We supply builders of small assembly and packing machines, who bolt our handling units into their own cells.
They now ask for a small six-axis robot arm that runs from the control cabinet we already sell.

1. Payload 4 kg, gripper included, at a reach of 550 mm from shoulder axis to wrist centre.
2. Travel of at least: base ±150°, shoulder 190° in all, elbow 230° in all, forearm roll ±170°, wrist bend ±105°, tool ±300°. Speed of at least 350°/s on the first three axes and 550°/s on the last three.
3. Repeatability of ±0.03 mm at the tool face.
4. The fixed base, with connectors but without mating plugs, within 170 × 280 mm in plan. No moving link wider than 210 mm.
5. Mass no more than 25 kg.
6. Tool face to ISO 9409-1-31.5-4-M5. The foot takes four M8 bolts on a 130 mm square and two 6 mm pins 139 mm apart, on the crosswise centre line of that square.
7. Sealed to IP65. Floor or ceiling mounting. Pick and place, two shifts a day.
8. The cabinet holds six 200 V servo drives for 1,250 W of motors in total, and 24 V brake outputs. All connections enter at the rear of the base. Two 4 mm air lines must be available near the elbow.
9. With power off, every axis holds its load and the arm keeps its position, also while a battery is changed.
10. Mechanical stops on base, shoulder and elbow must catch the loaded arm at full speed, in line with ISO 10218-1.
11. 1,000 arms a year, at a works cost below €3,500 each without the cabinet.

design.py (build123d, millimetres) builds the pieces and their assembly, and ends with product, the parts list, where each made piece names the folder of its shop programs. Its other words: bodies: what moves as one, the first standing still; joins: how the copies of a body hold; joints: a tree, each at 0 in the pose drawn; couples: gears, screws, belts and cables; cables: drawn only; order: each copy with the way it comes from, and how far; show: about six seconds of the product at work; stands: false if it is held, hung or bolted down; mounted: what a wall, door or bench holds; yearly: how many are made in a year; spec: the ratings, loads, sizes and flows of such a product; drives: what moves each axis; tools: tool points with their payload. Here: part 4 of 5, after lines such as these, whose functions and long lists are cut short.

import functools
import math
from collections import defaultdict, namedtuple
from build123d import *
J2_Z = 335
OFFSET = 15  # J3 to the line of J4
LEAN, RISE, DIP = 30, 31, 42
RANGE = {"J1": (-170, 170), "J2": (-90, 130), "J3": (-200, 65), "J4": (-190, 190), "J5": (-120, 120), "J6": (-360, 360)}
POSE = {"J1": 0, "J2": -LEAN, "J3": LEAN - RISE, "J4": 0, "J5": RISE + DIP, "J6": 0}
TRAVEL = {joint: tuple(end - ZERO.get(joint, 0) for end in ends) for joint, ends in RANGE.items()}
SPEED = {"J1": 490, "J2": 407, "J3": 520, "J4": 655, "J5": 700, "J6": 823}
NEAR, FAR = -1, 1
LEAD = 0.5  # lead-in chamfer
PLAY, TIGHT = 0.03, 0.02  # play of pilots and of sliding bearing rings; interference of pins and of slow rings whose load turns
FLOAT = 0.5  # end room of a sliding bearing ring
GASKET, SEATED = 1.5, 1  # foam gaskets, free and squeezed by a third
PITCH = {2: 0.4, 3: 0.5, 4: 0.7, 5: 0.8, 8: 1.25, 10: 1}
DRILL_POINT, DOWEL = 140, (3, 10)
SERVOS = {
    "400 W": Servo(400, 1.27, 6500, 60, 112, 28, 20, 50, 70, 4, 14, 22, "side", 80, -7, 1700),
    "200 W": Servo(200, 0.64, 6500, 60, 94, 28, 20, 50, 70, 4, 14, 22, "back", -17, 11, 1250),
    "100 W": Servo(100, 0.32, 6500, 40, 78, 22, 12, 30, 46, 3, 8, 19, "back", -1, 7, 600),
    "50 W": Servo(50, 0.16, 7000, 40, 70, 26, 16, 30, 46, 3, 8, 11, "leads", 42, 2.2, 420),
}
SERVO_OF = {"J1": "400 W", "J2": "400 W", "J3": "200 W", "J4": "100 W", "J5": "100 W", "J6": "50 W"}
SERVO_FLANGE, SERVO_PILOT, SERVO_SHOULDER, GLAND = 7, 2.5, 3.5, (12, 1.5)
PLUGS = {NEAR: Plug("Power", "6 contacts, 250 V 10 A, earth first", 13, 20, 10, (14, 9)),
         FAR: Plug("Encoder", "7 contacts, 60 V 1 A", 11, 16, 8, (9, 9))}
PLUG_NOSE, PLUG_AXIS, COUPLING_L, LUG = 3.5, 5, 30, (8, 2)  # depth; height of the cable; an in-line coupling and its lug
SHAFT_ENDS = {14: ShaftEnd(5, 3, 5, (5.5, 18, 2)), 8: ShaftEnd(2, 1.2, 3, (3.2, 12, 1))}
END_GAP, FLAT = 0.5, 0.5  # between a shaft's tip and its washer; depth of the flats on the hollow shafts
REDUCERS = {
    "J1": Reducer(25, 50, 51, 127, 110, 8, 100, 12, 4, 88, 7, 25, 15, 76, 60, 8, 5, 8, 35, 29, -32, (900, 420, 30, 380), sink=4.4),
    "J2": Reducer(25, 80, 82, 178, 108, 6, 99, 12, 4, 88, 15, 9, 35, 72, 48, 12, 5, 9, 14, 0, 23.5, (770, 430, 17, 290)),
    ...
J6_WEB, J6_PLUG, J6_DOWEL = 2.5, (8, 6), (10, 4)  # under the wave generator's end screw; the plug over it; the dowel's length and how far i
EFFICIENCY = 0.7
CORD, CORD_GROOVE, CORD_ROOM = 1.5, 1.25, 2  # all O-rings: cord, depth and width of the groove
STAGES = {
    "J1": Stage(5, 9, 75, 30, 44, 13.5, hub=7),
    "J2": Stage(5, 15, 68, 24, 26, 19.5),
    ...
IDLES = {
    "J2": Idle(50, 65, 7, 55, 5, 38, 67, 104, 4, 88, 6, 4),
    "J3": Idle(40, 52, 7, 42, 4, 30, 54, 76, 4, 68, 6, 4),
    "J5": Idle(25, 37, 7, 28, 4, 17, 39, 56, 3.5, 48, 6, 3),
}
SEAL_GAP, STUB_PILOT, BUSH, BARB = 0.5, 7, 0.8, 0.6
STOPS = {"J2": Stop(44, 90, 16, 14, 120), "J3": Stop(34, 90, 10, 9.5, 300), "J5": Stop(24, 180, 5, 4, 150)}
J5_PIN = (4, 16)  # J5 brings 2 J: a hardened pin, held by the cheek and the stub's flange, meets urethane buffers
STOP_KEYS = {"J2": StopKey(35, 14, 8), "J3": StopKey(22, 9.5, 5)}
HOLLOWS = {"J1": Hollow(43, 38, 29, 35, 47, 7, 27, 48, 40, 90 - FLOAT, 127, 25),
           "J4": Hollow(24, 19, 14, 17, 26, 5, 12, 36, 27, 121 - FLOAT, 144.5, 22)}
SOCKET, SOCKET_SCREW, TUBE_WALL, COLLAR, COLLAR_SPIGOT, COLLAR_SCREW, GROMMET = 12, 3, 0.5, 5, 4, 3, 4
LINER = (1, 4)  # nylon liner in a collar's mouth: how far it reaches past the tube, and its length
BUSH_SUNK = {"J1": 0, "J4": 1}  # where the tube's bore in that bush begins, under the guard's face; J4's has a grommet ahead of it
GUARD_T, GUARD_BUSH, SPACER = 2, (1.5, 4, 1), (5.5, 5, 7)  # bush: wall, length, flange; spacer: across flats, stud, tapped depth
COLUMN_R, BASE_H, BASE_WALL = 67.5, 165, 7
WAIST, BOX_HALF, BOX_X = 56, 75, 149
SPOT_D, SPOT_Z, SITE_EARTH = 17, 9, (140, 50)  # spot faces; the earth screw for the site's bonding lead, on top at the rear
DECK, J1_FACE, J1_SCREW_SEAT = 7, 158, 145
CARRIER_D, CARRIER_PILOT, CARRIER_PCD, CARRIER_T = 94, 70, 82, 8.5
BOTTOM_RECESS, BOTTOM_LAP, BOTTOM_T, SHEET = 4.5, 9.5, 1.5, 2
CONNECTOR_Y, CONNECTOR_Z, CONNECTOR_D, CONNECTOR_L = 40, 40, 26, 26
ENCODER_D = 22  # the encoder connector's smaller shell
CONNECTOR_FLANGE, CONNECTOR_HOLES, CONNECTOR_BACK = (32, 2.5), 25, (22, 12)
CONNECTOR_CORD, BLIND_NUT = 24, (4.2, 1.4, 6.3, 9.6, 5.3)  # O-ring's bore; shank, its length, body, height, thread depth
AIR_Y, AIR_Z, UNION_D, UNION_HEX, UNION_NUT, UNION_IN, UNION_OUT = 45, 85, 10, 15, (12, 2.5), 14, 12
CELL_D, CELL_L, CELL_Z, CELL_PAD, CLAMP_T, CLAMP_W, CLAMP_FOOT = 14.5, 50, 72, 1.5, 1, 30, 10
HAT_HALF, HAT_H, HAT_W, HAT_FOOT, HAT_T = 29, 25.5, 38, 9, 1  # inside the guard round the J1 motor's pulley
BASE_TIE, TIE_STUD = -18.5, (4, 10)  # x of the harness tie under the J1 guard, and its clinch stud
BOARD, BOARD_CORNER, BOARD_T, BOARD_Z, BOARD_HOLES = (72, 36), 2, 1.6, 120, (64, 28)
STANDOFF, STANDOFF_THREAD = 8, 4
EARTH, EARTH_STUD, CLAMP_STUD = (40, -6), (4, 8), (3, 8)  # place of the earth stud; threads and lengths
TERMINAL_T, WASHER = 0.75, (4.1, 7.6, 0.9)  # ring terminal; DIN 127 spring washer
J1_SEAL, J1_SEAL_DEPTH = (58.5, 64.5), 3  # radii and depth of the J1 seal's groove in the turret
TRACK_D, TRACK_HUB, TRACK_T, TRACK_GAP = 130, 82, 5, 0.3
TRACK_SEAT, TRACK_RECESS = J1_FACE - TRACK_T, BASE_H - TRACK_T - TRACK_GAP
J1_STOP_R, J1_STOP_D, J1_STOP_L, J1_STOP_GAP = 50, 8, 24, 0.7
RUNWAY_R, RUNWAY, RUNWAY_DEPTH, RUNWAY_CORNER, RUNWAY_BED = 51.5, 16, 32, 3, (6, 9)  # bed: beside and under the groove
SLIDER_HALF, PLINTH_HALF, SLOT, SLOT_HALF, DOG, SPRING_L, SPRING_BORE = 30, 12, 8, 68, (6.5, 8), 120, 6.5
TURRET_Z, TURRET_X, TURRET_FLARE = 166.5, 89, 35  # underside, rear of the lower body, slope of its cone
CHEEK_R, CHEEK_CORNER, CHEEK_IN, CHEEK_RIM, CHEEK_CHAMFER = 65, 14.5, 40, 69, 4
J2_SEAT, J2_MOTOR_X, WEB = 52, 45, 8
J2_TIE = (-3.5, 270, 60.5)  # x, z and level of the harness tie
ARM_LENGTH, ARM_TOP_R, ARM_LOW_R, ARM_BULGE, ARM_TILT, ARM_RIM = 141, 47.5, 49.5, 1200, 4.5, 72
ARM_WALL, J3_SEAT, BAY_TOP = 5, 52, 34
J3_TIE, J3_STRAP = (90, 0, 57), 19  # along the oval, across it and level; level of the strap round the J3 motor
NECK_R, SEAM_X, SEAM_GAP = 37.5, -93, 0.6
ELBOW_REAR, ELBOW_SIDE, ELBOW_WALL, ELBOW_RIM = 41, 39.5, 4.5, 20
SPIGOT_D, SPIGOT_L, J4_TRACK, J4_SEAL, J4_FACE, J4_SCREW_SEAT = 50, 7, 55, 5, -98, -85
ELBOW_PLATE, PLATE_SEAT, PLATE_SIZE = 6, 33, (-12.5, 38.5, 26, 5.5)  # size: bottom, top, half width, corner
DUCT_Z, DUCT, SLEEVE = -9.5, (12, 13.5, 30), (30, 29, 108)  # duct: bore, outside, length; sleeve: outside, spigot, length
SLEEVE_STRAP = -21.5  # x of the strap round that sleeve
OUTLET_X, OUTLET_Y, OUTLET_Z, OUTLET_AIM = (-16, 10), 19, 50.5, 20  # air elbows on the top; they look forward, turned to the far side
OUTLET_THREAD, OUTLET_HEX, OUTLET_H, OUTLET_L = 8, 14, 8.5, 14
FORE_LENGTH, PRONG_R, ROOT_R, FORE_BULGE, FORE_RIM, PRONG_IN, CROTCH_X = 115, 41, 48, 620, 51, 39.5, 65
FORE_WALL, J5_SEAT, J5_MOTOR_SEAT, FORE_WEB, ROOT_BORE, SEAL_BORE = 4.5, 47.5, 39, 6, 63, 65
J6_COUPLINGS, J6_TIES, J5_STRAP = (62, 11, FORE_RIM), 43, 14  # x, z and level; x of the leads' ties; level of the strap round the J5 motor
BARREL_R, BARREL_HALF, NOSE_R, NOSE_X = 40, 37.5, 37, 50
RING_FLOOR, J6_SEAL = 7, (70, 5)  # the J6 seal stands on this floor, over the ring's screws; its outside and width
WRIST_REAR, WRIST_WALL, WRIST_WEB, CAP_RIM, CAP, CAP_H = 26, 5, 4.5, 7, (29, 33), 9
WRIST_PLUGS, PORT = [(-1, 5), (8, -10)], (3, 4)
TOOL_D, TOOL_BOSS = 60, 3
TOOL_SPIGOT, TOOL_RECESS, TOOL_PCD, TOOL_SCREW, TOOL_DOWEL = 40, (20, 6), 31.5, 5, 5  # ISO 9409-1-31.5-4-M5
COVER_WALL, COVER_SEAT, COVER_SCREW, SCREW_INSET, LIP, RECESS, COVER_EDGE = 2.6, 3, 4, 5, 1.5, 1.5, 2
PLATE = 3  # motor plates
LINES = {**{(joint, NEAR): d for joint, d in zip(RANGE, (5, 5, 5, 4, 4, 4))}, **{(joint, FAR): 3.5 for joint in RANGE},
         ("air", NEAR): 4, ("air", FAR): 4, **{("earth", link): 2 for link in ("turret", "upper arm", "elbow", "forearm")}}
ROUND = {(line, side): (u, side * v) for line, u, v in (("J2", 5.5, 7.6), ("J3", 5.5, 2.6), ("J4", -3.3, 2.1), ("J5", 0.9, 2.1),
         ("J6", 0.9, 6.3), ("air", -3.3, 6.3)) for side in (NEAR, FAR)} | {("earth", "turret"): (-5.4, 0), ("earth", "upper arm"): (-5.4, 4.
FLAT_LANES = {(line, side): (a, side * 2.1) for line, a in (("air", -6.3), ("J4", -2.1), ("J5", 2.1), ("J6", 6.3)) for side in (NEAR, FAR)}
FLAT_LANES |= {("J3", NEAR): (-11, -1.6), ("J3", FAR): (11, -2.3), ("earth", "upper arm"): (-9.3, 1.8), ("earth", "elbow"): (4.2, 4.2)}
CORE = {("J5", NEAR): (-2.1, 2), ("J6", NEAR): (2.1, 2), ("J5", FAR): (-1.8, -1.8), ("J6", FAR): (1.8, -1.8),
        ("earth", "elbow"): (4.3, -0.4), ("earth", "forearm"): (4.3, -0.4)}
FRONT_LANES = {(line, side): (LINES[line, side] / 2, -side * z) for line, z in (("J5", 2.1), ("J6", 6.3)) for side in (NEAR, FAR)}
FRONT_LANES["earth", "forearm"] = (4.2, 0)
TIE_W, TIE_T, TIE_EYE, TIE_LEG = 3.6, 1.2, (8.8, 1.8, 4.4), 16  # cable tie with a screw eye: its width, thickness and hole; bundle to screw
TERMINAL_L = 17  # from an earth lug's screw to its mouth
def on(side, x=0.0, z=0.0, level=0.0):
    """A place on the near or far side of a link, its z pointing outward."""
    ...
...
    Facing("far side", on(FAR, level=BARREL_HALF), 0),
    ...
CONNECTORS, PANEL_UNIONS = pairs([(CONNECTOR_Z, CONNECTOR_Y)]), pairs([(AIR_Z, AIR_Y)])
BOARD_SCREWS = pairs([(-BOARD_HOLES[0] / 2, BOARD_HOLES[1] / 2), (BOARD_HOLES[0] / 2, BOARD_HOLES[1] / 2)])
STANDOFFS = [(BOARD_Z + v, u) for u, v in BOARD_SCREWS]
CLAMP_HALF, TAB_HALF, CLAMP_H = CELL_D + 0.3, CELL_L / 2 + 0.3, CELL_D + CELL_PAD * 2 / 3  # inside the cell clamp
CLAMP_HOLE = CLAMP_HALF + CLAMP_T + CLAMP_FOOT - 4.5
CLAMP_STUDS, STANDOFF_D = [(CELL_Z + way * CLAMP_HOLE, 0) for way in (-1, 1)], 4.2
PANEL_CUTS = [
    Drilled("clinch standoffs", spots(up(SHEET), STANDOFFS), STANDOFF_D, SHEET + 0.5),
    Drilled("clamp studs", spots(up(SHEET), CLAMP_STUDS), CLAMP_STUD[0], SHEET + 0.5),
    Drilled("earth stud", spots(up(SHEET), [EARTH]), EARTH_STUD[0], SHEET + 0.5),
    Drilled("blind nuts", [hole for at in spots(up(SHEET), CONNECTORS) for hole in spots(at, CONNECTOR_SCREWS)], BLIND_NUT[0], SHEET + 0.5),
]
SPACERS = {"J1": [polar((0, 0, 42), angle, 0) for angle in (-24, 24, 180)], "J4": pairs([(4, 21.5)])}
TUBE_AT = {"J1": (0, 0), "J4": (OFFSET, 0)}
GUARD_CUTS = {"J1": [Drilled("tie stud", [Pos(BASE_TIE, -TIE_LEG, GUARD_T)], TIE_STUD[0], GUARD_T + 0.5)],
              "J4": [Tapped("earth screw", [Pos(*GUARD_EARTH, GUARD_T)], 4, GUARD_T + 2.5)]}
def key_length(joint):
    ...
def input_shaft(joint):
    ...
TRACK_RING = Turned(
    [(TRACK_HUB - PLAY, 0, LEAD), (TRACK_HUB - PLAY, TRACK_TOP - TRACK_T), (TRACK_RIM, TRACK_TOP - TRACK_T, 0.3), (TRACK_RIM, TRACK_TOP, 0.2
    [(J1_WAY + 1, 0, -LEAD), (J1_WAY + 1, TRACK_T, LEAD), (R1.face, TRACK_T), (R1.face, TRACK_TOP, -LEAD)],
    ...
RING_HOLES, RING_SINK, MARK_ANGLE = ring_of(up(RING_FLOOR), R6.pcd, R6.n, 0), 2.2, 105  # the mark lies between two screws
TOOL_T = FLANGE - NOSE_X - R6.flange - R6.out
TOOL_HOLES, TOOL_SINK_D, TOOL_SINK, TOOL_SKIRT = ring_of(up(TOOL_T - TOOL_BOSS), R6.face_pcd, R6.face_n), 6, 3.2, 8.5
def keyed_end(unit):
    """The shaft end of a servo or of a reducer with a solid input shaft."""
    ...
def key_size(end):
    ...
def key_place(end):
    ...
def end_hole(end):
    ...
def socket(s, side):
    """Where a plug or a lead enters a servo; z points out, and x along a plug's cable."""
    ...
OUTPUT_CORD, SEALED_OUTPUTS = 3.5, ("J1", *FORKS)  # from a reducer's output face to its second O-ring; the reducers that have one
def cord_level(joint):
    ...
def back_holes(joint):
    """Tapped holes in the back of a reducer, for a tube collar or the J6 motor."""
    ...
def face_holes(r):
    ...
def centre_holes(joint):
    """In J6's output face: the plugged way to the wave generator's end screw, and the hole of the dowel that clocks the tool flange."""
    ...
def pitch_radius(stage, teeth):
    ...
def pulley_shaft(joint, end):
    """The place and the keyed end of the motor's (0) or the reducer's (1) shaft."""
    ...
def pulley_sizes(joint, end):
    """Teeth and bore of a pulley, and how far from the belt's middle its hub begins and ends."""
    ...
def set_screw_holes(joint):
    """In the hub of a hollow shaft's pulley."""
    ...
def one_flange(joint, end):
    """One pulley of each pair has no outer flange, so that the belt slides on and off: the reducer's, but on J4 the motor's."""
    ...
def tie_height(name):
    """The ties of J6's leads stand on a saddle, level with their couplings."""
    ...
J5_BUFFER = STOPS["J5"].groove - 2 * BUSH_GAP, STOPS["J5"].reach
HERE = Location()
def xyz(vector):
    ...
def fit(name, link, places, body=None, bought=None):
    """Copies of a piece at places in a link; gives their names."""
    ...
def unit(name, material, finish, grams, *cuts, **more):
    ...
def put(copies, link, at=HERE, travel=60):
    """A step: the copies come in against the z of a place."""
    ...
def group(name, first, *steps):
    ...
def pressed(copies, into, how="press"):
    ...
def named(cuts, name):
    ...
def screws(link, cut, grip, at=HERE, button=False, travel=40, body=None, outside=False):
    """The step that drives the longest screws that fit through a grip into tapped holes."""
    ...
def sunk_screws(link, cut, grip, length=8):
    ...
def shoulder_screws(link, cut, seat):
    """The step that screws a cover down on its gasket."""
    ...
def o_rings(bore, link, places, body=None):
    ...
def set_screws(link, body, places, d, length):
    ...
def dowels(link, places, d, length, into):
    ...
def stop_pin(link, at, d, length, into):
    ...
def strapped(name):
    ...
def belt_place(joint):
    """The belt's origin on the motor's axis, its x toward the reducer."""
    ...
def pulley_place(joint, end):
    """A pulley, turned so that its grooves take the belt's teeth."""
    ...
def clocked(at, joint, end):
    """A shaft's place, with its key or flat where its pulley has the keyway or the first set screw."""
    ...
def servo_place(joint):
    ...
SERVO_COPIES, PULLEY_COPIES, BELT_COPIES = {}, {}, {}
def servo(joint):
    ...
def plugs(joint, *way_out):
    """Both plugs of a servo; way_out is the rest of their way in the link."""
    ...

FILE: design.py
def key(link, body, at, end):
    width, length = key_size(end)
    data = unit(f"parallel key {width} x {width} x {length}, DIN 6885 A", "steel", "bright steel", 0.0073 * width**2 * length)
    shaft = LINKS[link] * at
    return {"put": fit(f"Key {width}x{length}", link, [at * key_place(end)], body, data),
            "path": [xyz(shaft.x_axis.direction * (width + 1)), xyz(shaft.z_axis.direction * 20)]}


def pulley(joint, end):
    stage, link, at = STAGES[joint], PARENT[joint], pulley_place(joint, end)
    (teeth, bore, _, front), body = pulley_sizes(joint, end), f"{joint} {('rotor', 'input')[end]}"
    hollow = end and joint in HOLLOWS
    grams = 0.0027 * math.pi * ((pitch_radius(stage, teeth)) ** 2 - bore**2 / 4) * (stage.width + 4)
    name = f"timing pulley HTD {stage.pitch}M, {teeth} teeth, {stage.width} mm belt, bore {bore}"
    name += ", keyway" * (not hollow) + ", one flange" * one_flange(joint, end)
    data = unit(name, "aluminium 6061", "aluminium", grams, *[set_screw_holes(joint)] if hollow else [])
    wheel = PULLEY_COPIES[joint, end] = fit(f"{joint} {('motor', 'reducer')[end]} pulley", link, [at], body, data)
    if hollow:  # the wall is too thin for a key: retaining compound takes the lash out, and the first set screw bears on a flat
        holes = set_screw_holes(joint)
        steps = set_screws(link, body, [at * place * up(-sunk) for place, sunk in zip(holes.places, (FLAT, PLAY / 2))], holes.d, holes.d + 1)
        if joint == "J1":  # they come up through the opening in the foot
            steps = [{"put": step["put"], "path": [xyz(Vector(step["from"]) * 21), [0, 0, -60]]} for step in steps]
        return [put(pressed(wheel, f"{joint} input shaft-1", "glue"), link, MOTOR[joint]), *steps]
    (place, shaft), size = pulley_shaft(joint, end), SHAFT_ENDS[bore]
    washer = unit("large washer {} x {} x {}".format(*size.washer), "zinc steel", "zinc steel", 0.0055 * size.washer[1] ** 2 * size.washer[2])
    return [key(link, body, clocked(place, joint, end), shaft), put(wheel, link, MOTOR[joint]),
            put(fit(f"End washer M{size.screw}", link, [at * up(front)], body, washer), link, at),
            screws(link, end_hole(shaft), END_GAP + size.washer[2], place, button=True, body=body)]


def belt(joint):
    stage = STAGES[joint]
    length = stage.pitch * stage.teeth
    data = unit(f"timing belt round-tooth {stage.pitch} mm, {stage.width} wide, endless, {length} long, {stage.teeth} teeth",
                "rubber", "black rubber", 0.0007 * length * stage.width * stage.pitch, flexible=True)
    BELT_COPIES[joint] = fit(f"{joint} belt", PARENT[joint], [belt_place(joint)], bought=data)
    return {"put": BELT_COPIES[joint], "in_place": "wound"}


def motor_screws(joint, grip, button):
    s = SERVOS[SERVO_OF[joint]]
    return screws(PARENT[joint], Tapped("flange", ring_of(MOTOR[joint], s.pcd, 4), s.screw, SERVO_FLANGE), grip, button=button)


def motor(joint, cuts, plate, plugged=False):
    """A servo with its plate and pulley, built on the bench and hung in its window."""
    link, at, holes, guard = PARENT[joint], MOTOR[joint], named(cuts, f"{joint} motor plate screws"), []
    if joint == "J1":  # two of the screws also hold the pulley's guard
        guard = [put(fit("Pulley guard", link, [at * up(PLATE)]), link, at), screws(link, holes._replace(places=holes.places[:2]), PLATE + HAT_T)]
        holes = holes._replace(places=holes.places[2:])
    return [group(f"{joint} motor", servo(joint), put(fit(plate, link, [at]), link, at), motor_screws(joint, PLATE, button=joint == "J4"),
                  *pulley(joint, 0), *plugs(joint, (-30, 0, 0)) if plugged else []),
            put([f"@{joint} motor"], link, at, 200), screws(link, holes, PLATE), belt(joint), *guard]


def output_place(joint):
    """The link that carries a reducer's flexspline, and its place there."""
    if joint in FORKS:
        return CHILD[joint], on(NEAR, level=FORKS[joint].seat)
    return PARENT[joint] if joint in HOLLOWS else CHILD[joint], REDUCER[joint]


def reducer(joint):
    """The parts of a reducer, and the steps that add its O-rings."""
    r, link, at = REDUCERS[joint], PARENT[joint], REDUCER[joint]
    series = "flat" if joint in ("J5", "J6") else "high torque"
    name = f"strain wave reducer, {'hollow' if r.bore else 'closed'} {series} unit {r.size}, {r.ratio} to 1, {r.rated} N m, {r.od} across"
    ring, (output, place) = CHILD[joint] if joint in HOLLOWS else link, output_place(joint)
    parts = [
        *fit(f"{joint} circular spline", link, [at], ring, unit(name, "alloy steel", "grey steel", r.grams[0], *back_holes(joint))),
        *fit(f"{joint} flexspline", output, [place], bought=unit(name, "alloy steel", "bright steel", r.grams[1], face_holes(r), *centre_holes(joint))),
        *fit(f"{joint} output bearing", link, [at], ring, unit(name, "bearing steel", "ground steel", r.grams[2])),
        *fit(f"{joint} wave generator", link, [clocked(at, joint, 1)],
             f"{joint} {'input' if joint in STAGES else 'rotor'}",
             unit(name, "bearing steel", "bright steel", r.grams[3], *[end_hole(keyed_end(r))] if joint in FORKS else [])),
    ]
    steps = [o_rings(r.body - 2 * CORD_GROOVE, link, [at * up(cord_level(joint))], ring)]
    if joint in SEALED_OUTPUTS:
        steps.append(o_rings(r.face - 2 * CORD_GROOVE, output, [place * up(OUTPUT_CORD - r.out)]))
    return parts, *steps


def output_screws(joint, grip, travel=150):
    link, place = output_place(joint)
    return screws(link, face_holes(REDUCERS[joint]), grip, place, travel=travel)


def bearing(joint, sizes, link, at, turning, tight):
    """Both rings of a ball bearing; the outer one sits in the link. The ring whose load turns is pressed, the other slides."""
    name = f"thin section bearing {sizes.d} x {sizes.od} x {sizes.width}, radial, shielded"
    grams = 0.0042 * (sizes.od**2 - sizes.d**2) * sizes.width
    outer = fit(f"{joint} bearing outer ring", link, [at], bought=unit(name, "bearing steel", "ground steel", 0.65 * grams))
    inner = fit(f"{joint} bearing inner ring", link, [at], turning, unit(name, "bearing steel", "ground steel", 0.35 * grams))
    pressed(inner if joint in HOLLOWS else outer, tight)
    return outer + inner


SEALS = {"J4": (J4_TRACK, SEAL_BORE, J4_SEAL), "J6": (TOOL_D, *J6_SEAL), **{joint: (idle.seal_d, idle.od, idle.seal_w) for joint, idle in IDLES.items()}}


def lip_seal(joint, link, at, housing):
    sizes = SEALS[joint]
    data = unit("slim rotary shaft seal {} x {} x {}, nbr".format(*sizes), "rubber",
                "black rubber", 0.0016 * (sizes[1] ** 2 - sizes[0] ** 2) * sizes[2])
    return put(pressed(fit(f"{joint} lip seal", link, [at * FLIP], bought=data), housing), link, at, 80)


def hollow_gear(joint):
    """The J1 or J4 reducer with its input shaft, and the guard tube that turns with the next link."""
    r, h, link, at = REDUCERS[joint], HOLLOWS[joint], PARENT[joint], REDUCER[joint]
    mouth, back = clocked(at * up(r.tip + SOCKET) * FLIP, joint, 1), at * up(r.top)
    length = (h.socket - r.shaft) // 2
    tips = [mouth * hole * up(-FLAT) for hole in named(input_shaft(joint).cuts, "set screws").places]
    collar = fit(f"{joint} tube collar", link, [back], CHILD[joint])
    tube = pressed(fit(f"{joint} guard tube", link, [back * FLIP], CHILD[joint]), collar[0], "braze")
    liner = fit(f"{joint} collar liner", link, [back * up(COLLAR)], CHILD[joint],
                unit(f"nylon flanged bush {h.tube - 2 * TUBE_WALL:g} x {h.tube + 2 * LINER[0]} x {LINER[1]}", "pa6", "black plastic", h.tube / 30))
    parts, *o_ring = reducer(joint)
    shaft = pressed(fit(f"{joint} input shaft", link, [mouth], f"{joint} input"), parts[3], "glue")  # retaining compound
    rings = bearing(joint, h, link, mouth * up(h.shoulder), f"{joint} input", shaft[0])
    return [group(f"{joint} tube", collar, put(tube, link, back * FLIP), put(pressed(liner, collar[0], "glue"), link, back)),
            group(f"{joint} shaft", shaft, put(rings, link, mouth)),
            group(f"{joint} gear", parts, *o_ring, put([f"@{joint} shaft"], link, mouth),
                  *set_screws(link, f"{joint} input", tips, SOCKET_SCREW, length), put([f"@{joint} tube"], link, at, 220),
                  screws(link, back_holes(joint)[0], COLLAR, at, button=True, body=CHILD[joint]))]


def belt_guard(joint, name):
    """The guard goes on its spacers after the belt, and takes the free end of the cable tube in its bush."""
    link, at, h, (flats, stud, depth) = PARENT[joint], GUARD[joint], HOLLOWS[joint], SPACER
    guard, outside = fit(name, link, [at]), at * up(GUARD_T)
    data = unit(f"hexagon spacer M3, male and female, {flats} across flats, {h.spacer} long", "brass", "nickel", 0.2 * h.spacer,
                Tapped("thread", [up(h.spacer)], 3, depth))
    data["threads"].append({"male": True, "d": 3, "pitch": PITCH[3], "from": [0, 0, 0], "to": [0, 0, -stud]})
    bushes = fit(f"{joint} tube bush", link, spots(outside, [TUBE_AT[joint]]),
                 bought=unit(f"nylon end bush with flange and lip, for a tube of {h.tube}", "pa6", "black plastic", h.tube / 30))
    studs = []
    if joint == "J1":
        stud = fit("Tie stud", link, [at * Pos(BASE_TIE, -TIE_LEG, 0)], bought="STUD M{}x{}".format(*TIE_STUD))
        studs = [put(pressed(stud, guard[0]), link, at * FLIP)]
    else:  # it leads the harness through the belt's loop
        bushes += fit("Cable duct", link, spots(outside * up(GUARD_BUSH[2]), [(DUCT_Z, 0)]),
                      bought=unit("nylon sleeve {} x {} x {}".format(*DUCT), "pa6", "black plastic", 1.3))
    return [put(fit(f"Spacer M3x{h.spacer}", link, spots(at * up(-h.spacer), SPACERS[joint]), bought=data), link, at),
            group(f"{joint} guard", guard, *studs, put(pressed(bushes, guard[0], "glue"), link, at)), put([f"@{joint} guard"], link, at),
            screws(link, Tapped("spacers", spots(at, SPACERS[joint]), 3, depth), GUARD_T, button=True)]


def hung(joint, cuts, inner, way_in):
    """A link goes into its fork with its buffers; the reducer follows from the near side, and its output screws pass the far bore."""
    link, child, r = PARENT[joint], CHILD[joint], REDUCERS[joint]
    casting, seats = fit(inner, child, [HERE]), [at for _, at in buffer_places(joint)]
    if joint in STOP_KEYS:
        buffers = fit(f"{joint} buffer", child, [at * up(STOP_KEYS[joint].slug / 2) * Rot(-90, 0, 0) for at in seats])
    else:
        data = unit("urethane bumper {:g} x {:g}, 70 Shore D".format(*J5_BUFFER), "rubber", "#d8a020 plastic", 0.1)
        buffers = fit(f"{joint} buffer", child, seats, bought=data)
    return [group(f"{joint} link", casting, put(pressed(buffers, casting[0], "glue"), child, seats[0])),
            put([f"@{joint} link"], link, way_in, 250), group(f"{joint} gear", *reducer(joint), *pulley(joint, 1)),
            put([f"@{joint} gear"], link, REDUCER[joint], 100),
            screws(link, named(cuts, f"{joint} reducer screws"), r.flange), output_screws(joint, OUTPUT_WEB[joint])]


def idle_side(joint, fork, inner):
    """Bearing, seal, stop and stub close the far bore."""
    idle, link, child, at, stop = IDLES[joint], PARENT[joint], CHILD[joint], STUB[joint], STOPS[joint]
    stub, rings = fit(f"{joint} stub", link, [at]), on(FAR, level=bearing_level(joint))
    tip = at * up(-key_length(joint))
    if joint in STOP_KEYS:  # the retaining compound also seals the slot
        stopper = put(pressed(fit(f"{joint} stop key", link, [tip]), f"{fork}-1", "glue"), link, at)
        fixing = screws(link, stub_screws(joint), idle.thick, button=True)
    else:
        stopper, fixing = stop_pin(link, tip * Pos(stop.r, 0, 0), *J5_PIN, f"{fork}-1"), sunk_screws(link, stub_screws(joint), idle.thick)
    bush = fit(f"{joint} cable bush", link, [at * up(idle.thick)],
               bought=unit(f"nylon snap bush, slit, for a hole of {idle.bore}", "pa6", "black plastic", idle.bore / 11))
    return [put(bearing(joint, idle, child, rings, link, f"{inner}-1"), child, rings, 100),
            lip_seal(joint, child, on(FAR, level=FORKS[joint].side - SEAL_GAP), f"{inner}-1"),
            stopper,
            group(f"{joint} idler", stub, o_rings(idle.pilot - 2 * CORD_GROOVE, link, [at * up(-STUB_PILOT / 2)]),
                  put(pressed(bush, stub[0], "snap"), link, at)),
            put([f"@{joint} idler"], link, at, 100), fixing]


def closed(link, at, sheet, cover, holes, seat=COVER_SEAT, sheet_at=None):
    """A gasket, the cover on it, and its screws."""
    return [put(fit(sheet, link, [sheet_at or at]), link, at), put(cover, link, at, 80), shoulder_screws(link, holes, seat)]


def side_covers(link, cuts, rim, sheet, covers, origin=HERE):
    steps = []
    for side, word, cover in zip((NEAR, FAR), ("near", "far"), covers):
        at = origin * on(side, level=rim)
        steps += closed(link, at, sheet, fit(cover, link, [at * up(SEATED)]), named(cuts, f"{word} cover screws"),
                        sheet_at=origin * on(NEAR, level=rim if side == NEAR else -rim - GASKET))
    return steps


def sealed(name, link, places, data, bore):
    """Fittings go into a wall, each after the O-ring that lies under its flange."""
    rings = o_rings(bore, link, [at * up(CORD_GROOVE / 2) for at in places])
    return [put(rings["put"], link, places[0]), put(fit(name, link, places, bought=data), link, places[0])]


def air_unions(link, places, wall):
    thread = {"d": UNION_D, "pitch": 0.75, "from": [0, 0, 0]}
    union = unit("push-in bulkhead union M10x0.75, 4 mm tube, 10 bar", "brass", "nickel",
                 12, threads=[{**thread, "male": True, "to": [0, 0, -UNION_IN]}])
    nut = unit("panel nut M10x0.75, 12 across flats", "brass", "nickel", 1, threads=[{**thread, "male": False, "to": [0, 0, UNION_NUT[1]]}])
    inside = [at * up(-wall) * FLIP for at in places]
    return [*sealed("Air union", link, places, union, UNION_D), put(fit("Union nut", link, inside, bought=nut), link, inside[0])]


def earth_lug(link, at):
    """A lug, and the spring washer on it."""
    lug = unit("earth ring lug M4, crimped, for one or two wires of 1.5 mm2", "copper", "tin", 0.6)
    washer = unit("spring lock washer M4, DIN 127 B, 4.1 x 7.6 x 0.9", "zinc steel", "zinc steel", 0.2)
    return [put(fit("Earth terminal", link, [at], bought=lug), link, at),
            put(fit("Spring washer", link, [at * up(TERMINAL_T)], bought=washer), link, at)]


PANEL = rear(BOX_X + SEATED)
BOARD_PLACE = PANEL * Pos(BOARD_Z, 0, SHEET - STANDOFF) * FLIP * Rot(0, 0, 90)


def rear_panel():
    """Connectors, air unions, backup cells and their board, on the bench."""
    panel, outside, inside = fit("Rear panel", "base", [PANEL]), PANEL * up(SHEET), PANEL * FLIP
    clamp, earth = inside * Pos(CELL_Z, 0, 0), PANEL * Pos(*EARTH, 0) * FLIP * Rot(0, 0, -90)
    studs = fit("Clamp stud", "base", [at * FLIP for at in spots(outside, CLAMP_STUDS)], bought="STUD M{}x{}".format(*CLAMP_STUD))
    studs += fit("Earth stud", "base", [outside * Pos(*EARTH, 0) * FLIP], bought="STUD M{}x{}".format(*EARTH_STUD))
    # Standoffs and nuts are blind, so that no thread goes through the panel. The heads that sink into the sheet are left off
    data = unit(f"blind clinch standoff, M3, {STANDOFF} long, steel", "zinc steel",
                "zinc steel", 0.7, Tapped("thread", [up(STANDOFF)], 3, STANDOFF_THREAD))
    standoffs = fit("Blind standoff", "base", [at * FLIP for at in spots(outside, STANDOFFS)], bought=data)
    seats, (_, shank_l, _, _, depth) = [PANEL * at * up(-SHEET) * FLIP for at in named(PANEL_CUTS, "blind nuts").places], BLIND_NUT
    thread = Tapped("connector screws", [up(-shank_l) * FLIP], 3, shank_l + depth)
    blind_nuts = fit("Blind nut", "base", seats, bought=unit("self-clinching nut M3, blind, steel",
                                                             "zinc steel", "zinc steel", 0.9, thread))
    connectors = []
    for side, word, kind in ((NEAR, "Power", f"shell {CONNECTOR_D}, 37 pins, earth first, 250 V 10 A"),
                             (FAR, "Encoder", f"shell {ENCODER_D}, 37 sockets, 60 V 2 A")):
        data = unit(f"circular connector, square flange, {kind}, keyed, clip-in insert with cable clamp, IP67", "zinc", "nickel", 70)
        connectors += sealed(f"{word} connector", "base", [outside * Pos(CONNECTOR_Z, -side * CONNECTOR_Y, 0)], data, CONNECTOR_CORD)
    cells = [fit("Backup cell", "base", [clamp * Pos(way * CELL_D / 2, CELL_L / 2, CELL_D / 2) * Rot(90, 0, 0)],
                 bought=unit("lithium cell ER14505 3.6 V 2.4 Ah with leads and plug, not rechargeable", "steel", "#2a5fb0 plastic", 19))
             for way in (-1, 1)]
    strap = fit("Cell clamp", "base", [clamp])
    pad = pressed(fit("Cell pad", "base", [clamp * up(CLAMP_H)],
                      bought=unit("self-adhesive foam pad 26 x 30 x 1.5", "foam", "black rubber", 0.2)), strap[0], "glue")
    nuts = fit("Lock nut M3", "base", spots(clamp * up(CLAMP_T), [(-CLAMP_HOLE, 0), (CLAMP_HOLE, 0)]), bought="ISO10511 M3")
    nuts += fit("Nut M4", "base", [earth * up(TERMINAL_T + WASHER[2])], bought="ISO4032 M4")
    return [group("cell strap", strap, put(pad, "base", PANEL)),
            group("rear panel", panel, put(pressed(studs + standoffs, panel[0]), "base", PANEL),
                  put(pressed(blind_nuts, panel[0]), "base", inside), *connectors,
                  screws("base", thread._replace(places=[at * thread.places[0] for at in seats]),
                         CONNECTOR_FLANGE[1] + SHEET - shank_l, button=True, outside=True),
                  *air_unions("base", spots(outside, PANEL_UNIONS), SHEET),
                  *[put(cell, "base", inside) for cell in cells], put(["@cell strap"], "base", inside),
                  *earth_lug("base", earth), put(nuts, "base", inside),
                  put(fit("Backup board", "base", [BOARD_PLACE]), "base", inside),
                  screws("base", Tapped("standoffs", spots(BOARD_PLACE, BOARD_SCREWS), 3, STANDOFF_THREAD), BOARD_T, button=True))]

def j1_stop():
    """Slider and springs go into the deck's groove, and the track ring closes it."""
    floor, seat = TRACK * up(-RUNWAY_DEPTH), up(TRACK_SEAT)
    data = unit(f"urethane spring tube {RUNWAY} x {SPRING_BORE} x {SPRING_L}, 95 Shore A", "rubber", "#d8a020 plastic", 23)
    springs = [fit("Stop spring", "base", [floor * up(z) * Rot(0, 0, turn) for turn in (SLIDER_HALF, -RUNWAY_HALF)], bought=data)
               for z in (0, RUNWAY - 2 * PLAY)]
    return [put(fit("Stop slider", "base", [floor]), "base"), *[put(pair, "base") for pair in springs],
            dowels("base", [TRACK_DOWEL * up(TRACK_T - FLOAT - DOWEL[1])], *DOWEL, "Base-1"),
            group("track", fit("Track ring", "base", [seat]), *[o_rings(d, "base", [seat * up(z)]) for d, z in TRACK_RING.grooves]),
            put(["@track"], "base")]


def first_axis():
    base, turret, carrier = fit("Base", "base", [HERE]), fit("Turret", "turret", [HERE]), fit("Bearing carrier", "base", [CARRIER])
    pins = fit("Locating pin", "base", LOCATORS,
               bought=unit("dowel pin 6 m6 x 19 with taper nose, hardened and ground", "steel", "blackened steel", 3.4))
    seal = fit("J1 face seal", "turret", [up(TURRET_Z + J1_SEAL_DEPTH) * FLIP],
               bought=unit("axial lip seal 119 x 129 x 5, nbr on a steel ring", "rubber", "black rubber", 12))
    pin, earth = Pos(J1_STOP_R, 0, BASE_H + J1_STOP_GAP + J1_STOP_L) * FLIP, Pos(*SITE_EARTH, BASE_H)
    return [{"put": base}, put(pressed(pins, base[0]), "base", FLIP), *j1_stop(),
            put(fit("Washer M5", "base", [earth], bought="ISO7089 M5"), "base"),
            screws("base", named(BASE_CUTS, "site earth screw"), 1, outside=True), *hollow_gear("J1"),
            group("turret", turret, put(pressed(seal, turret[0]), "turret", FLIP), put(["@J1 gear"], "turret", FLIP),
                  stop_pin("turret", pin, J1_STOP_D, J1_STOP_L, turret[0]),  # it clocks the reducer for its screws
                  screws("turret", named(TURRET_CUTS, "J1 flange screws"), R1.flange - R1.sink)),
            put(["@turret"], "base", HERE, 200), output_screws("J1", J1_FACE - J1_SCREW_SEAT, 180),
            put(carrier, "base", FLIP, 90), screws("base", named(BASE_CUTS, "bearing carrier screws"), CARRIER_T, travel=70),
            *pulley("J1", 1), *motor("J1", BASE_CUTS, "Large motor plate"), *belt_guard("J1", "Base guard")]


def fourth_axis():
    forearm, back = fit("Forearm", "forearm", [HERE]), rear(PLATE_SEAT)
    plate, track = fit("Elbow plate", "elbow", [back]), fit("Seal sleeve", "elbow", [front(SEAM_X, OFFSET)])
    sleeve = pressed(fit("Shaft sleeve", "elbow", [rear(PLATE_SEAT, OFFSET)]), plate[0], "glue")  # retaining compound
    return [*hollow_gear("J4"), put(pressed(track, "Elbow housing-1", "glue"), "elbow", front(0)),
            group("forearm", forearm, put(["@J4 gear"], "forearm", rear(0)),
                  screws("forearm", named(FOREARM_CUTS, "J4 flange screws"), R4.flange),
                  {**lip_seal("J4", "forearm", rear(ROOT_X), forearm[0]), "travel": 200}),
            put(["@forearm"], "elbow", front(0), 200), output_screws("J4", J4_SCREW_SEAT - J4_FACE, 170),
            dowels("elbow", spots(back * up(-DOWEL[1] / 2), ELBOW_DOWELS), *DOWEL, "Elbow housing-1"),
            group("J4 bearing seat", plate, put(sleeve, "elbow", front(0))), put(["@J4 bearing seat"], "elbow", back, 150),
            screws("elbow", named(ELBOW_CUTS, "plate screws"), ELBOW_PLATE), *pulley("J4", 1), strapped("Sleeve strap"),
            *motor("J4", ELBOW_CUTS, "J4 motor plate", plugged=True), *belt_guard("J4", "Elbow guard")]


def sixth_axis():
    face, at, shaft = front(-NOSE_X - R6.flange - R6.out), MOTOR["J6"], keyed_end(SERVOS[SERVO_OF["J6"]])
    parts, o_ring = reducer("J6")
    return [group("J6 motor", servo("J6"), key("wrist", "J6 rotor", at, shaft)),
            group("J6 gear", parts, o_ring, put(["@J6 motor"], "wrist", REDUCER["J6"]),
                  screws("wrist", back_holes("J6")[0], SERVO_FLANGE, REDUCER["J6"], travel=90),
                  screws("wrist", end_hole(shaft), J6_WEB, at, body="J6 rotor"),
                  *set_screws("flange", "flange", [face * up(-0.3)], *J6_PLUG),  # with thread sealant
                  dowels("flange", [face * Pos(TOOL_PCD / 2, 0, J6_DOWEL[1] - J6_DOWEL[0])], TOOL_DOWEL, J6_DOWEL[0], parts[1])),
            put(["@J6 gear"], "wrist", NOSE, 150), put(fit("Nose ring", "wrist", [NOSE]), "wrist", NOSE),
            screws("wrist", named(WRIST_CUTS, "nose ring screws"), RING_FLOOR - RING_SINK),
            lip_seal("J6", "wrist", NOSE * up(RING_FLOOR + J6_SEAL[1]), "Nose ring-1"),
            put(fit("Tool flange", "flange", [face]), "flange", face),  # like the nose ring, on sealing compound
            output_screws("J6", TOOL_T - TOOL_BOSS - TOOL_SINK, 40)]


J1_MOUTH = J1_FACE + R1.out + R1.top + COLLAR + GUARD_BUSH[2]  # of the collars' liners
J4_MOUTH = J4_FLANGE_X + R4.flange - R4.top - COLLAR - GUARD_BUSH[2]
GUARD_FACE, FAR_OUT = GUARD["J4"].position.X + GUARD_T, (0, 120, 0)
DUCT_MOUTH, BUSH_MOUTH = GUARD_FACE + GUARD_BUSH[2], GUARD_FACE + GROMMET - BUSH_SUNK["J4"]


def grommet(at, into):
    data = unit(f"split rubber grommet, {HOLLOWS['J4'].tube} across, for a cable bundle", "rubber", "black rubber", 0.6)
    return put(pressed(fit("J4 grommet", "elbow", [at], bought=data), f"{into}-1"), "elbow", rear(0), 30)


def wiring():
    """What goes on the harness once it is drawn in: straps, plugs, grommets, couplings, ties and earth lugs."""
    steps = [*plugs("J1", (60, 0, 0)), *plugs("J2", FAR_OUT), *plugs("J3", FAR_OUT), *plugs("J5", FAR_OUT),
             grommet(rear(DUCT_MOUTH - LEAD, DUCT_Z) * Rot(0, 0, -90) * FLIP, "Cable duct"),
             grommet(rear(BUSH_MOUTH - GROMMET, OFFSET) * Rot(0, 0, -90), "J4 tube bush")]
    for side, at in COUPLINGS.items():
        size = PLUGS[side]
        data = unit(f"latching in-line {size.name.lower()} coupling with screw lug, coded, {size.rating}", "PA6 V0", "black plastic", size.length / 3)
        steps.append(put(fit(f"{size.name} coupling", "forearm", [at], bought=data), "forearm", at))
    for name, (link, at, _) in TIES.items():
        kind = f"cable tie {TIE_W} x 150 with screw eye M4{' and saddle' * (link == 'forearm')}, nylon"
        steps.append(put(fit(name, link, [at], bought=unit(kind, "pa6", "black plastic", 0.8, flexible=True)), link, at))
    steps += [strapped("J3 motor strap"), strapped("J5 motor strap"),
              put(fit("Lock nut M4", "base", [TIES["Base tie"].at * Pos(TIE_LEG, 0, TIE_EYE[1])], bought="ISO10511 M4"), "base", FLIP)]
    grips = {"earth screw": TERMINAL_T + WASHER[2], "tie screw": TIE_EYE[1], "coupling screws": LUG[1]}
    for link, at in EARTHS.items():
        cuts = [cut._replace(places=[at]) for cut in GUARD_CUTS["J4"]] if link == "elbow" else holders(link)
        steps += earth_lug(link, at) + [screws(link, cut, grips[cut.name], button=True, travel=70) for cut in cuts]
    thread = {"male": True, "d": UNION_D, "pitch": PITCH[UNION_D], "from": [0, 0, 0], "to": [0, 0, -OUTLET_THREAD]}
    outlet = unit("push-in bulkhead swivel elbow M10x1, 4 mm tube, 10 bar", "brass", "nickel", 13, threads=[thread])
    return steps + sealed("Air outlet", "elbow", OUTLETS, outlet, UNION_D)


def covers():
    bottom = fit("Bottom plate", "base", [BOTTOM * up(SEATED)])
    cap, lid = fit("Wrist cap", "wrist", [rear(WRIST_REAR + SEATED)]), fit("Elbow lid", "elbow", [rear(ELBOW_REAR + SEATED)])
    return [*rear_panel(), *closed("base", rear(BOX_X), "Panel gasket", ["@rear panel"], named(BASE_CUTS, "panel screws"), SHEET),
            *closed("base", BOTTOM, "Bottom gasket", bottom, named(BASE_CUTS, "bottom plate screws"), BOTTOM_T),
            *closed("elbow", rear(ELBOW_REAR), "Lid gasket", lid, named(ELBOW_CUTS, "lid screws")),
            *closed("wrist", rear(WRIST_REAR), "Cap gasket", cap, named(WRIST_CUTS, "cap screws")),
            *side_covers("turret", TURRET_CUTS, CHEEK_RIM, "Shoulder gasket", ("Near shoulder cover", "Far shoulder cover"), up(J2_Z)),
            *side_covers("upper arm", UPPER_ARM_CUTS, ARM_RIM, "Arm gasket", ["Arm cover"] * 2, OVAL),
            *side_covers("forearm", FOREARM_CUTS, FORE_RIM, "Forearm gasket", ["Forearm cover"] * 2),
            *set_screws("wrist", "wrist", [at * up(-0.3) for at in PLUG_SEATS], *PORT)]  # with thread sealant, after the leak test


# Every screw carries a dry locking patch. The harness is drawn in with bare crimped contacts, which then clip into their housings.
# J4's lines and the air tubes are strapped to the shaft's sleeve through the motor's window; that motor is plugged outside, and then goes in.
# J6's fixed leads lie back along its case as it goes in, and are then led out through the far bore to their couplings.
ORDER = [
    *first_axis(),
    *hung("J2", TURRET_CUTS, "Upper arm", Rot(0, LEAN, 0)), *motor("J2", TURRET_CUTS, "Large motor plate"),
    *idle_side("J2", "Turret", "Upper arm"),
    *hung("J3", UPPER_ARM_CUTS, "Elbow housing", HERE), *motor("J3", UPPER_ARM_CUTS, "Large motor plate"),
    *idle_side("J3", "Upper arm", "Elbow housing"),
    *fourth_axis(),
    *hung("J5", FOREARM_CUTS, "Wrist body", front(0)), *motor("J5", FOREARM_CUTS, "Small motor plate"),
    *sixth_axis(), *idle_side("J5", "Forearm", "Wrist body"),
    *wiring(), *covers(),
]

# ================================================================ harness
# Every line is gripped between each joint and its plug, lug or fitting. J1 twists it between the base's tie and the turret's, J2 from there
# to the strap on the J3 motor, J3 from the upper arm's tie to the sleeve's strap or the duct's grommet, and J4 from the grommet at the rear
# of its tube to the strap on the J5 motor; the bend behind that grommet lies still. J5 bends the bow of J6's leads, ahead of their ties.
# The lines are robot cable for a torsion of 450 degrees each way in 0.5 m.
ROUND_BEND, FLAT_BEND, FLOOR_BEND = 19, 14.5, 15.6  # radii of a bundle's middle
FLOOR_RUN = GUARD["J1"].position.Z - GUARD_T - tie_height("Base tie")
RUN_Y, LOOP_X = 46.5, -43.6  # on the base's floor it runs on past J1, and turns back into its tie
MEANDER_X, MEANDER_Y, MEANDER_BENDS = 19.4, 10.2, (22.8, 13.5)  # with the loops of J1's lines and the earth strap, it lets the rear panel out 90 mm
DRUM_Y, NECK_Y = 5.5, 1.5  # in the upper arm
TURRET_RUN, ARM_RUN = J2_TIE[2] + tie_height("Turret tie"), J3_TIE[2] + tie_height("Upper arm tie")
CONNECTOR_X = BOX_X + SEATED + SHEET - CONNECTOR_BACK[1]


def laid(link, corners, radius, lane=(0, 0, 0)):
    """Points of a line that keeps its lane beside a way with rounded corners; a fourth number is a corner's own radius."""
    points, lane = [Vector(*corner[:3]) for corner in corners], Vector(lane)
    heading = (points[1] - points[0]).normalized()
    way = [(points[0] + lane, heading)]
    for corner, here, there in zip(corners[1:], points[1:], points[2:]):
        onward, r = (there - here).normalized(), (*corner, radius)[3]
        turn, axis = heading.get_angle(onward), Axis((0, 0, 0), heading.cross(onward))
        start = here - heading * r * tan(turn / 2)
        centre = start + axis.direction.cross(heading) * r
        way += [(centre + (start + lane - centre).rotate(axis, turn * part), heading.rotate(axis, turn * part)) for part in (0, 0.5, 1)]
        lane, heading = lane.rotate(axis, turn), onward
    way.append((points[-1] + lane, heading))
    kept = [way[k] for k in range(len(way)) if k == len(way) - 1 or (way[k][0] - way[k + 1][0]).length > 1]
    return [[link, xyz((LINKS[link] * Pos(point)).position), xyz((LINKS[link] * Pos(heading)).position - LINKS[link].position)]
            for point, heading in kept]


def point(at, x=0.0, y=0.0, z=0.0):
    return tuple((at * Pos(x, y, z)).position)


def mouth(joint, side):
    """Where a line enters its plug, or its servo's gland."""
    s = SERVOS[SERVO_OF[joint]]
    at = servo_place(joint) * socket(s, side)
    return point(at, z=GLAND[1]) if s.entry == "leads" else point(at, PLUGS[side].length / 2, 0, PLUG_AXIS)


def at_lug(link, out=0.0):
    return point(EARTHS[link], TERMINAL_L + out, 0, 2.15)


def on_oval(along, across_it, level):
    return point(OVAL, along, level, across_it)


def least(key):
    """The tightest bend of a line."""
    return 3 * LINES[key] + 0.2


def base_loop(key, side, *drop):
    """Along the floor with a meander under the guard, round the front, through the tie and up the J1 tube."""
    (u, v), y, wide, (bend, half) = ROUND[key], side * RUN_Y, RUN_Y / 2 - 0.1, MEANDER_BENDS
    meander = [(MEANDER_X + half, y, FLOOR_RUN, bend - 0.1), (MEANDER_X + half, side * MEANDER_Y, FLOOR_RUN, half - 0.1),
               (MEANDER_X - half, side * MEANDER_Y, FLOOR_RUN, half - 0.1), (MEANDER_X - half, y, FLOOR_RUN, bend - 0.1)]
    corners = [*(drop or [(90, y, FLOOR_RUN)]), *meander, (LOOP_X, y, FLOOR_RUN, wide), (LOOP_X, 0, FLOOR_RUN, wide), (0, 0, FLOOR_RUN), (0, 0, 40)]
    return laid("base", corners, FLOOR_BEND - (key[0] == "earth"), (0, -v, -u)) + laid("turret", [(u, v, J1_FACE), (u, v, J1_MOUTH - LINER[1])], 0)[-1:]


def turret_run(key):
    """From the J1 tube past the J2 motor, and through the turret's tie."""
    x = J2_TIE[0]
    corners = [(x, 0, J2_MOTOR_Z - ROUND_BEND), (x, 0, J2_MOTOR_Z), (x, TURRET_RUN, J2_MOTOR_Z, ROUND_BEND + 4), (x, TURRET_RUN, J2_TIE[1])]
    return laid("turret", corners, ROUND_BEND, (*ROUND[key], 0))


def in_turret_tie(key, z=0.0):
    return J2_TIE[0] + ROUND[key][0], TURRET_RUN + ROUND[key][1], J2_TIE[1] + z


def flat_lane(key):
    return tuple(Vector(on_oval(0, *FLAT_LANES[key])) - Vector(on_oval(0, 0, 0)))


def neck_run(key):
    """Through the J2 stub, up the neck, and through the strap under the J3 motor to the far side."""
    (u, v), x, under = ROUND[key], J2_TIE[0], CENTRES["J3"] + UNDER_MOTOR
    way = laid("turret", [(x, TURRET_RUN, J2_Z - 30), (x, TURRET_RUN, J2_Z), (x, J2_SEAT - 4, J2_Z)], ROUND_BEND, (u, v, 0))[1:]
    way += laid("upper arm", [(0, DRUM_Y + ROUND_BEND, 0), (0, DRUM_Y, 0), (0, DRUM_Y, ROUND_BEND)], ROUND_BEND, (u, 0, v))
    corners = [on_oval(under + 15, 0, NECK_Y), on_oval(under, 0, NECK_Y)]
    if key[0] != "J3":
        return way + laid("upper arm", corners + [on_oval(under, 0, ARM_RUN), on_oval(ARM_LENGTH + 15, 0, ARM_RUN)], FLAT_BEND, flat_lane(key))
    if key[1] == NEAR:  # it crosses behind the others
        way += laid("upper arm", [(7, -7, 47), (5.5, -7.5, 53)], 0)[:1]
    (a, b), level, motor = FLAT_LANES[key], mouth(*key)[1], CENTRES["J3"]
    over = [on_oval(under + b, a, J3_STRAP), on_oval(under + b, a, level + 10.7), on_oval(motor + 10, a, level + 10.7), on_oval(motor + 0.5, a, level)]
    return way + laid("upper arm", corners + [on_oval(under, 0, J3_STRAP)], FLAT_BEND, flat_lane(key)) + laid("upper arm", over + [mouth(*key)], least(key))[1:]


def arm_run(key):
    """Through the upper arm's tie and into the J3 stub."""
    corners = [on_oval(J3_TIE[0], 0, ARM_RUN), on_oval(J3_TIE[0] - 20, 0, ARM_RUN), on_oval(40, 0, ARM_RUN + 5),
               on_oval(0, 0, ARM_RUN + 5), on_oval(0, 0, J3_SEAT - 1)]
    return laid("upper arm", corners, FLAT_BEND, flat_lane(key))


def sleeve_run(key, *rest):
    """Out of the J3 stub, and forward through the strap on the shaft's sleeve."""
    (a, b), (y, z) = FLAT_LANES[key], on_sleeve(key)
    return laid("elbow", [(a, 34, (b + z) / 2), (a, y, z), (SLEEVE_STRAP - 7, y, z), *rest], least(key))


def elbow_run(key):
    """Under the shaft sleeve and through the duct."""
    (a, b), (y, z) = FLAT_LANES[key], CORE[key]
    return laid("elbow", [(a, 30, b), (a, 18 + y, b), (19 + a, y, DUCT_Z - z), (DUCT_MOUTH - 2, y, DUCT_Z - z)], least(key))


def hairpin(key):
    """From the duct's grommet round into the grommet of the J4 tube."""
    (y, z), r = CORE[key], (OFFSET - DUCT_Z) / 2
    turn = [(BUSH_MOUTH, 0, DUCT_Z), (BUSH_MOUTH + r, 0, DUCT_Z), (BUSH_MOUTH + r, 0, OFFSET), (BUSH_MOUTH - GROMMET, 0, OFFSET)]
    return laid("elbow", turn, r, (0, y, -z))


def forearm_run(key, way, *rest):
    """Out of the J4 tube, over (way 1) or under the J5 motor, and along its front through the strap."""
    (y, z), (out, across_it), motor = CORE[key], FRONT_LANES[key], CENTRES["J5"]
    x = motor - SERVOS[SERVO_OF["J5"]].frame / 2 - out
    round_it = [(J4_MOUTH - 9, y, z, 18), (motor + 7, y - 9, way * 36, 30), (x - 3, y - 21, way * 36, 16), (x, y - 24, across_it)]
    return laid("forearm", [(J4_MOUTH + 2, y, z), *round_it, (x, J5_STRAP + 4.5, across_it), *rest], least(key))


def j1_line(side):
    """From its connector in a loop along the J1 motor, and over into its plug."""
    (x, y, z), r, out, low = mouth("J1", side), least(("J1", NEAR)), side * (CONNECTOR_Y - 4), CONNECTOR_Z + 8
    loop = [(CONNECTOR_X - 12, out, low), (112, out, low + 12), (76, out, low + 12), (76, out, low + 14 + 2 * r), (114, out, low + 14 + 2 * r)]
    return laid("base", [(CONNECTOR_X, out, low), *loop, (x - 7, side * (CONNECTOR_Y - 1), z + r), (x, y, z + r), (x, y, z)], r)


def harness(line, side):
    """One line from the rear panel to its plug, coupling or air outlet."""
    key, r, y = (line, side), least((line, side)), side * RUN_Y
    if line == "J1":
        return j1_line(side)
    if line == "air":
        (u, v), x = ROUND[key], CONNECTOR_X + CONNECTOR_BACK[1] - UNION_IN
        way = laid("base", [(x, side * AIR_Y, AIR_Z), (115, side * AIR_Y, AIR_Z), (115, y - v, FLOOR_RUN - u), (100, y - v, FLOOR_RUN - u)], r)
        way += base_loop(key, side)
    else:
        way = base_loop(key, side, (CONNECTOR_X, y, CONNECTOR_Z + 1), (123.5, y, CONNECTOR_Z + 1, 20.8), (113, y, FLOOR_RUN))
    way += turret_run(key)
    if line == "J2":  # back from the tie to its plug
        (u, v, top), (x, y, z) = in_turret_tie(key, r + 3), mouth(*key)
        back, level = u + 2 * r + 1, max(v, TURRET_RUN + 4)
        return way + laid("turret", [in_turret_tie(key), (u, v, top), (back, level, top), (back, level, z + 16), (x, level, z), (x, y, z)], r)[1:]
    way += neck_run(key)
    if line == "J3":
        return way
    way += arm_run(key)
    if line == "air":
        z, x = on_sleeve(key)[1], OUTLET_X[side == FAR]
        turn = ([(-45, OUTLET_Y, z), (-45, OUTLET_Y, 30), (x, OUTLET_Y, 30)] if side == NEAR
                else [(-39, OUTLET_Y + 2, z + 1), (-56, OUTLET_Y + 4, z + 1), (-56, OUTLET_Y + 3, 35.5), (-26, OUTLET_Y - 6, 34), (x, OUTLET_Y, 28)])
        return way + sleeve_run(key, *turn, (x, OUTLET_Y, OUTLET_Z - OUTLET_THREAD))
    if line == "J4":  # its loop lets the motor out of the housing
        y, (x, near, low), reach, out = on_sleeve(key)[0], mouth(*key), -63 - 2.5 * side, 2.3 * side - 26
        return way + sleeve_run(key, (reach, y, -6), (reach + 4, out, -6), (x, out, low), (x, near, low))
    way += elbow_run(key) + hairpin(key)
    if line == "J5":
        x, y, z = mouth(*key)
        return way + forearm_run(key, -side, (x - 23, y, z), (x, y, z))
    x, y, z = point(COUPLINGS[side], 0, -side * COUPLING_L / 2, PLUG_AXIS)
    return way + forearm_run(key, -side, (x + 15, y - 21, z), (x + 15, y, z), (x, y, z))


def j6_lead(side):
    """From its coupling through its tie, in a wide bow round the J5 stub, which takes up the wrist's turn, and through the stub to the gland."""
    (end, out, level), (x, y, z), r = J6_COUPLINGS, mouth("J6", side), least(("J6", NEAR))
    end, high, wide = end - COUPLING_L / 2, level + PLUG_AXIS, z - side * 2 * (r + 0.05)
    bow = [(end, high, -side * out), (J6_TIES - 8, high, -side * out), (16, high, wide), (x - 2 * r - 0.1, high, wide),
           (x - 2 * r - 0.1, high, z), (x, high, z), (x, high - r, z)]
    return laid("forearm", bow, r) + laid("wrist", [(x, y + 1, z), (x, y, z)], r)[-1:]


BOARD_SOCKETS = (-18, 0, 18)  # the two cells, and the way out to the encoders


def backup_leads():
    """Both leads of each cell go to the board, and its pair goes to the six encoder cables behind their connector."""
    x, edge, ways = BOARD_PLACE.position.X - BOARD_T - 2.5, BOARD_Z - BOARD[1] / 2, []
    cell_x = BOX_X + SEATED - CELL_D / 2
    for k, way in enumerate((-1, 1)):
        for side in (NEAR, FAR):
            z, out, level, y = CELL_Z + way * CELL_D / 2, side * (CELL_L / 2 + 7 - 2 * k), edge - 6 - 2 * k - side, BOARD_SOCKETS[k] + side
            ways.append((side, [(cell_x, side * CELL_L / 2, z), (cell_x, out, z), (x, out, level), (x, y, level), (x, y, edge)]))
    for side in (NEAR, FAR):
        y, out, level, low = BOARD_SOCKETS[2] + side, CONNECTOR_Y + 1.5 + side, edge - 5.5 + side, CONNECTOR_Z + 8.5
        ways.append((side, [(x, y, edge), (x, y, level), (x - 6, out - 7, level), (x - 6, out - 7, AIR_Z - 10), (x - 6, out, low), (CONNECTOR_X, out, low)]))
    return [{"d": 1.2, "finish": "red plastic" if side == NEAR else "black plastic", "through": laid("base", corners, 3.8)}
            for side, corners in ways]


def earth_leads():
    """From the power connector to the panel's stud, and on from lug to lug through the base, turret, upper arm, elbow and forearm."""
    turret, arm, elbow, forearm = [key for key in LINES if key[0] == "earth"]
    x, y, z, r = BOX_X + SEATED - 2.15, -TERMINAL_L - EARTH[1], EARTH[0], least(turret)
    near, floor, high = NEAR * RUN_Y, FLOOR_RUN - ROUND[turret][0], ARM_RUN + FLAT_LANES[elbow][1]
    feed = [(x, y, z - 1), (x, y - 8, z - 1), (CONNECTOR_X - 9, y - 8, z - 1), (CONNECTOR_X - 9, 7 - CONNECTOR_Y, z + 2), (CONNECTOR_X, 7 - CONNECTOR_Y, z + 2)]
    # The strap's loop in the near bay is the last thing to go taut when the panel comes out.
    strap = [(x, y, z + 1), (x, y - 7, z + 1), (132, -26, 54), (132, -58, 60), (126, -58, 144), (108, -58, 144), (108, -56, 72),
             at_lug("base", 21), at_lug("base")]
    down = [at_lug("base"), at_lug("base", 32), (113.5, near, 61), (113.5, near, floor), (100, near, floor)]
    (u, v, top), (lug_x, lug_y, lug_z) = in_turret_tie(turret, 10), at_lug("turret", 8)
    back = [in_turret_tie(turret), (u, v, top), (lug_x, v, top), (lug_x, lug_y + 13, lug_z), at_lug("turret", 8), at_lug("turret")]
    out = [at_lug("turret"), at_lug("turret", 8), (u - 3, in_turret_tie(arm)[1], lug_z), in_turret_tie(arm, -10), in_turret_tie(arm)]
    (a, b), across_it = FLAT_LANES[arm], FLAT_LANES[elbow][0]
    over = [on_oval(ARM_LENGTH + 15, a, ARM_RUN + b), on_oval(ARM_LENGTH, a, ARM_RUN + b), at_lug("upper arm", 10), at_lug("upper arm")]
    onward = [at_lug("upper arm"), at_lug("upper arm", 8), on_oval(119, -11, high + 2.5), on_oval(114, across_it, high + 2), on_oval(102, across_it, high)]
    (side, drop), bend = CORE[elbow], BUSH_MOUTH + r + 0.5
    to_lug = [(across_it, 36, high - ARM_RUN), (across_it, 28, high - ARM_RUN), (13, 20, 3), (26, side, DUCT_Z - drop),
              (bend, side, DUCT_Z - drop), at_lug("elbow", 12), at_lug("elbow")]
    to_tube = [at_lug("elbow"), at_lug("elbow", 8), (bend + 6, side + 8, OFFSET - 11), (bend + 6, side + 2, OFFSET + drop + 2),
               (BUSH_MOUTH + 2, side, OFFSET + drop), (BUSH_MOUTH - GROMMET, side, OFFSET + drop)]
    ways = [laid("base", feed, r), laid("base", strap, r),
            laid("base", down, r) + base_loop(turret, NEAR) + turret_run(turret) + laid("turret", back, r)[1:],
            laid("turret", out, r) + neck_run(arm) + laid("upper arm", over, r)[1:],
            laid("upper arm", onward, r) + arm_run(elbow) + laid("elbow", to_lug, r),
            laid("elbow", to_tube, r) + forearm_run(forearm, 1, (CENTRES["J5"] - 36, J5_STRAP + 19, 0),
                                                    (CENTRES["J5"] - 38, at_lug("forearm")[1], 0), at_lug("forearm"))]
    return [{"d": LINES[turret], "finish": "#7ab51d plastic", "through": way} for way in ways]


# ================================================================ drives
def axis_of(joint):
    """A point on a joint's axis and its positive way."""
    at = LINKS[PARENT[joint]] * REDUCER[joint]
    return {"at": xyz(at.position), "axis": xyz(at.z_axis.direction * (-1 if joint == "J6" else 1))}

def gear_ratio(joint):
    """With the flexspline held, the ring turns with the input, once in ratio + 1."""
    return REDUCERS[joint].ratio + 1 if joint in HOLLOWS else -REDUCERS[joint].ratio


def drive(joint):
    r, s, stage = REDUCERS[joint], SERVOS[SERVO_OF[joint]], STAGES.get(joint)
    given = s.torque * abs(gear_ratio(joint)) * (stage.driven / stage.drive if stage else 1) * EFFICIENCY
    return {"joint": joint, "by": SERVO_COPIES[joint][:2], "rated": round(min(r.rated, given), 1),
            "peak": round(min(r.peak, 3 * given), 1), "speed": SPEED[joint], "brake": True}


def hinges(joint):
    motor = LINKS[PARENT[joint]] * MOTOR[joint]
    axis, base = axis_of(joint), {"type": "hinge", "on": PARENT[joint]}
    rotor = {"at": xyz(motor.position), "axis": axis["axis"]}
    return [{"name": joint, **base, "moves": CHILD[joint], **axis, "range": [end - POSE[joint] for end in TRAVEL[joint]]},
            *[{"name": f"{joint} input", **base, "moves": f"{joint} input", **axis}] * (joint in STAGES),
            {"name": f"{joint} rotor", **base, "moves": f"{joint} rotor", **rotor}]


def couples(joint):
    output = f"{joint} circular spline-1" if joint in HOLLOWS else f"{joint} flexspline-1"
    gear = {"follows": f"{joint} {'input' if joint in STAGES else 'rotor'}", "drive": joint,
            "ratio": gear_ratio(joint), "between": [f"{joint} wave generator-1", output], "unit": True}
    if joint not in STAGES:
        return [gear]
    return [gear, {"follows": f"{joint} rotor", "drive": f"{joint} input",
                   "between": PULLEY_COPIES[joint, 0] + PULLEY_COPIES[joint, 1], "belt": BELT_COPIES[joint][0]}]


def reaching(swing, lean, rise, roll=0, dip=90, turn=0):
    return {joint: value - POSE[joint] for joint, value in zip(RANGE, (swing, -lean, lean - rise, roll, rise + dip, turn))}


def made(name, material, finish):
    return {"folder": name.lower().replace(" ", "_"), "material": material, "finish": finish}


WHITE, TEAL = "#ececf0 paint", "#1fa9b0 paint"
SLEEVES = {NEAR: "#e0701a plastic", FAR: "#2f8f4a plastic"}
MADE = {
    ("aluminium A356", WHITE): ["Base", "Turret", "Upper arm", "Elbow housing", "Forearm"],
    ("aluminium A356", TEAL): ["Wrist body"],
    ("PC-ABS V0", WHITE): ["Near shoulder cover", "Far shoulder cover", "Arm cover", "Forearm cover", "Elbow lid"],
    ("PC-ABS V0", TEAL): ["Wrist cap"],
    ("foam", "#d0d0d4 plastic"): ["Shoulder gasket", "Arm gasket", "Forearm gasket",
                                  "Lid gasket", "Cap gasket", "Panel gasket", "Bottom gasket"],
    ("mild steel S235", "zinc steel"): ["Large motor plate", "Small motor plate", "J4 motor plate", "Bottom plate", "Cell clamp",
                                        "Base guard", "Elbow guard", "Pulley guard"],
    ("mild steel S235", WHITE): ["Rear panel"],
    ("aluminium 6061-T6", "aluminium"): ["Elbow plate", "Bearing carrier", "Shaft sleeve"],
    ("aluminium 6061-T6", TEAL): ["Nose ring"],
    ("steel C45", "blackened steel"): ["J2 stub", "J3 stub", "J5 stub", "Seal sleeve", "J1 input shaft", "J4 input shaft", "Tool flange"],
    ("steel C45", "zinc steel"): ["J2 stop key", "J3 stop key"],
    ("alloy steel 42CrMo4", "blackened steel"): ["Stop slider"],
    ("aluminium 6063-T6", "aluminium"): ["J2 buffer", "J3 buffer"],
    ("stainless steel 304", "stainless steel"): ["J1 tube collar", "J4 tube collar", "J1 guard tube", "J4 guard tube", "Track ring"],
    ("FR4", "green plastic"): ["Backup board"],
}
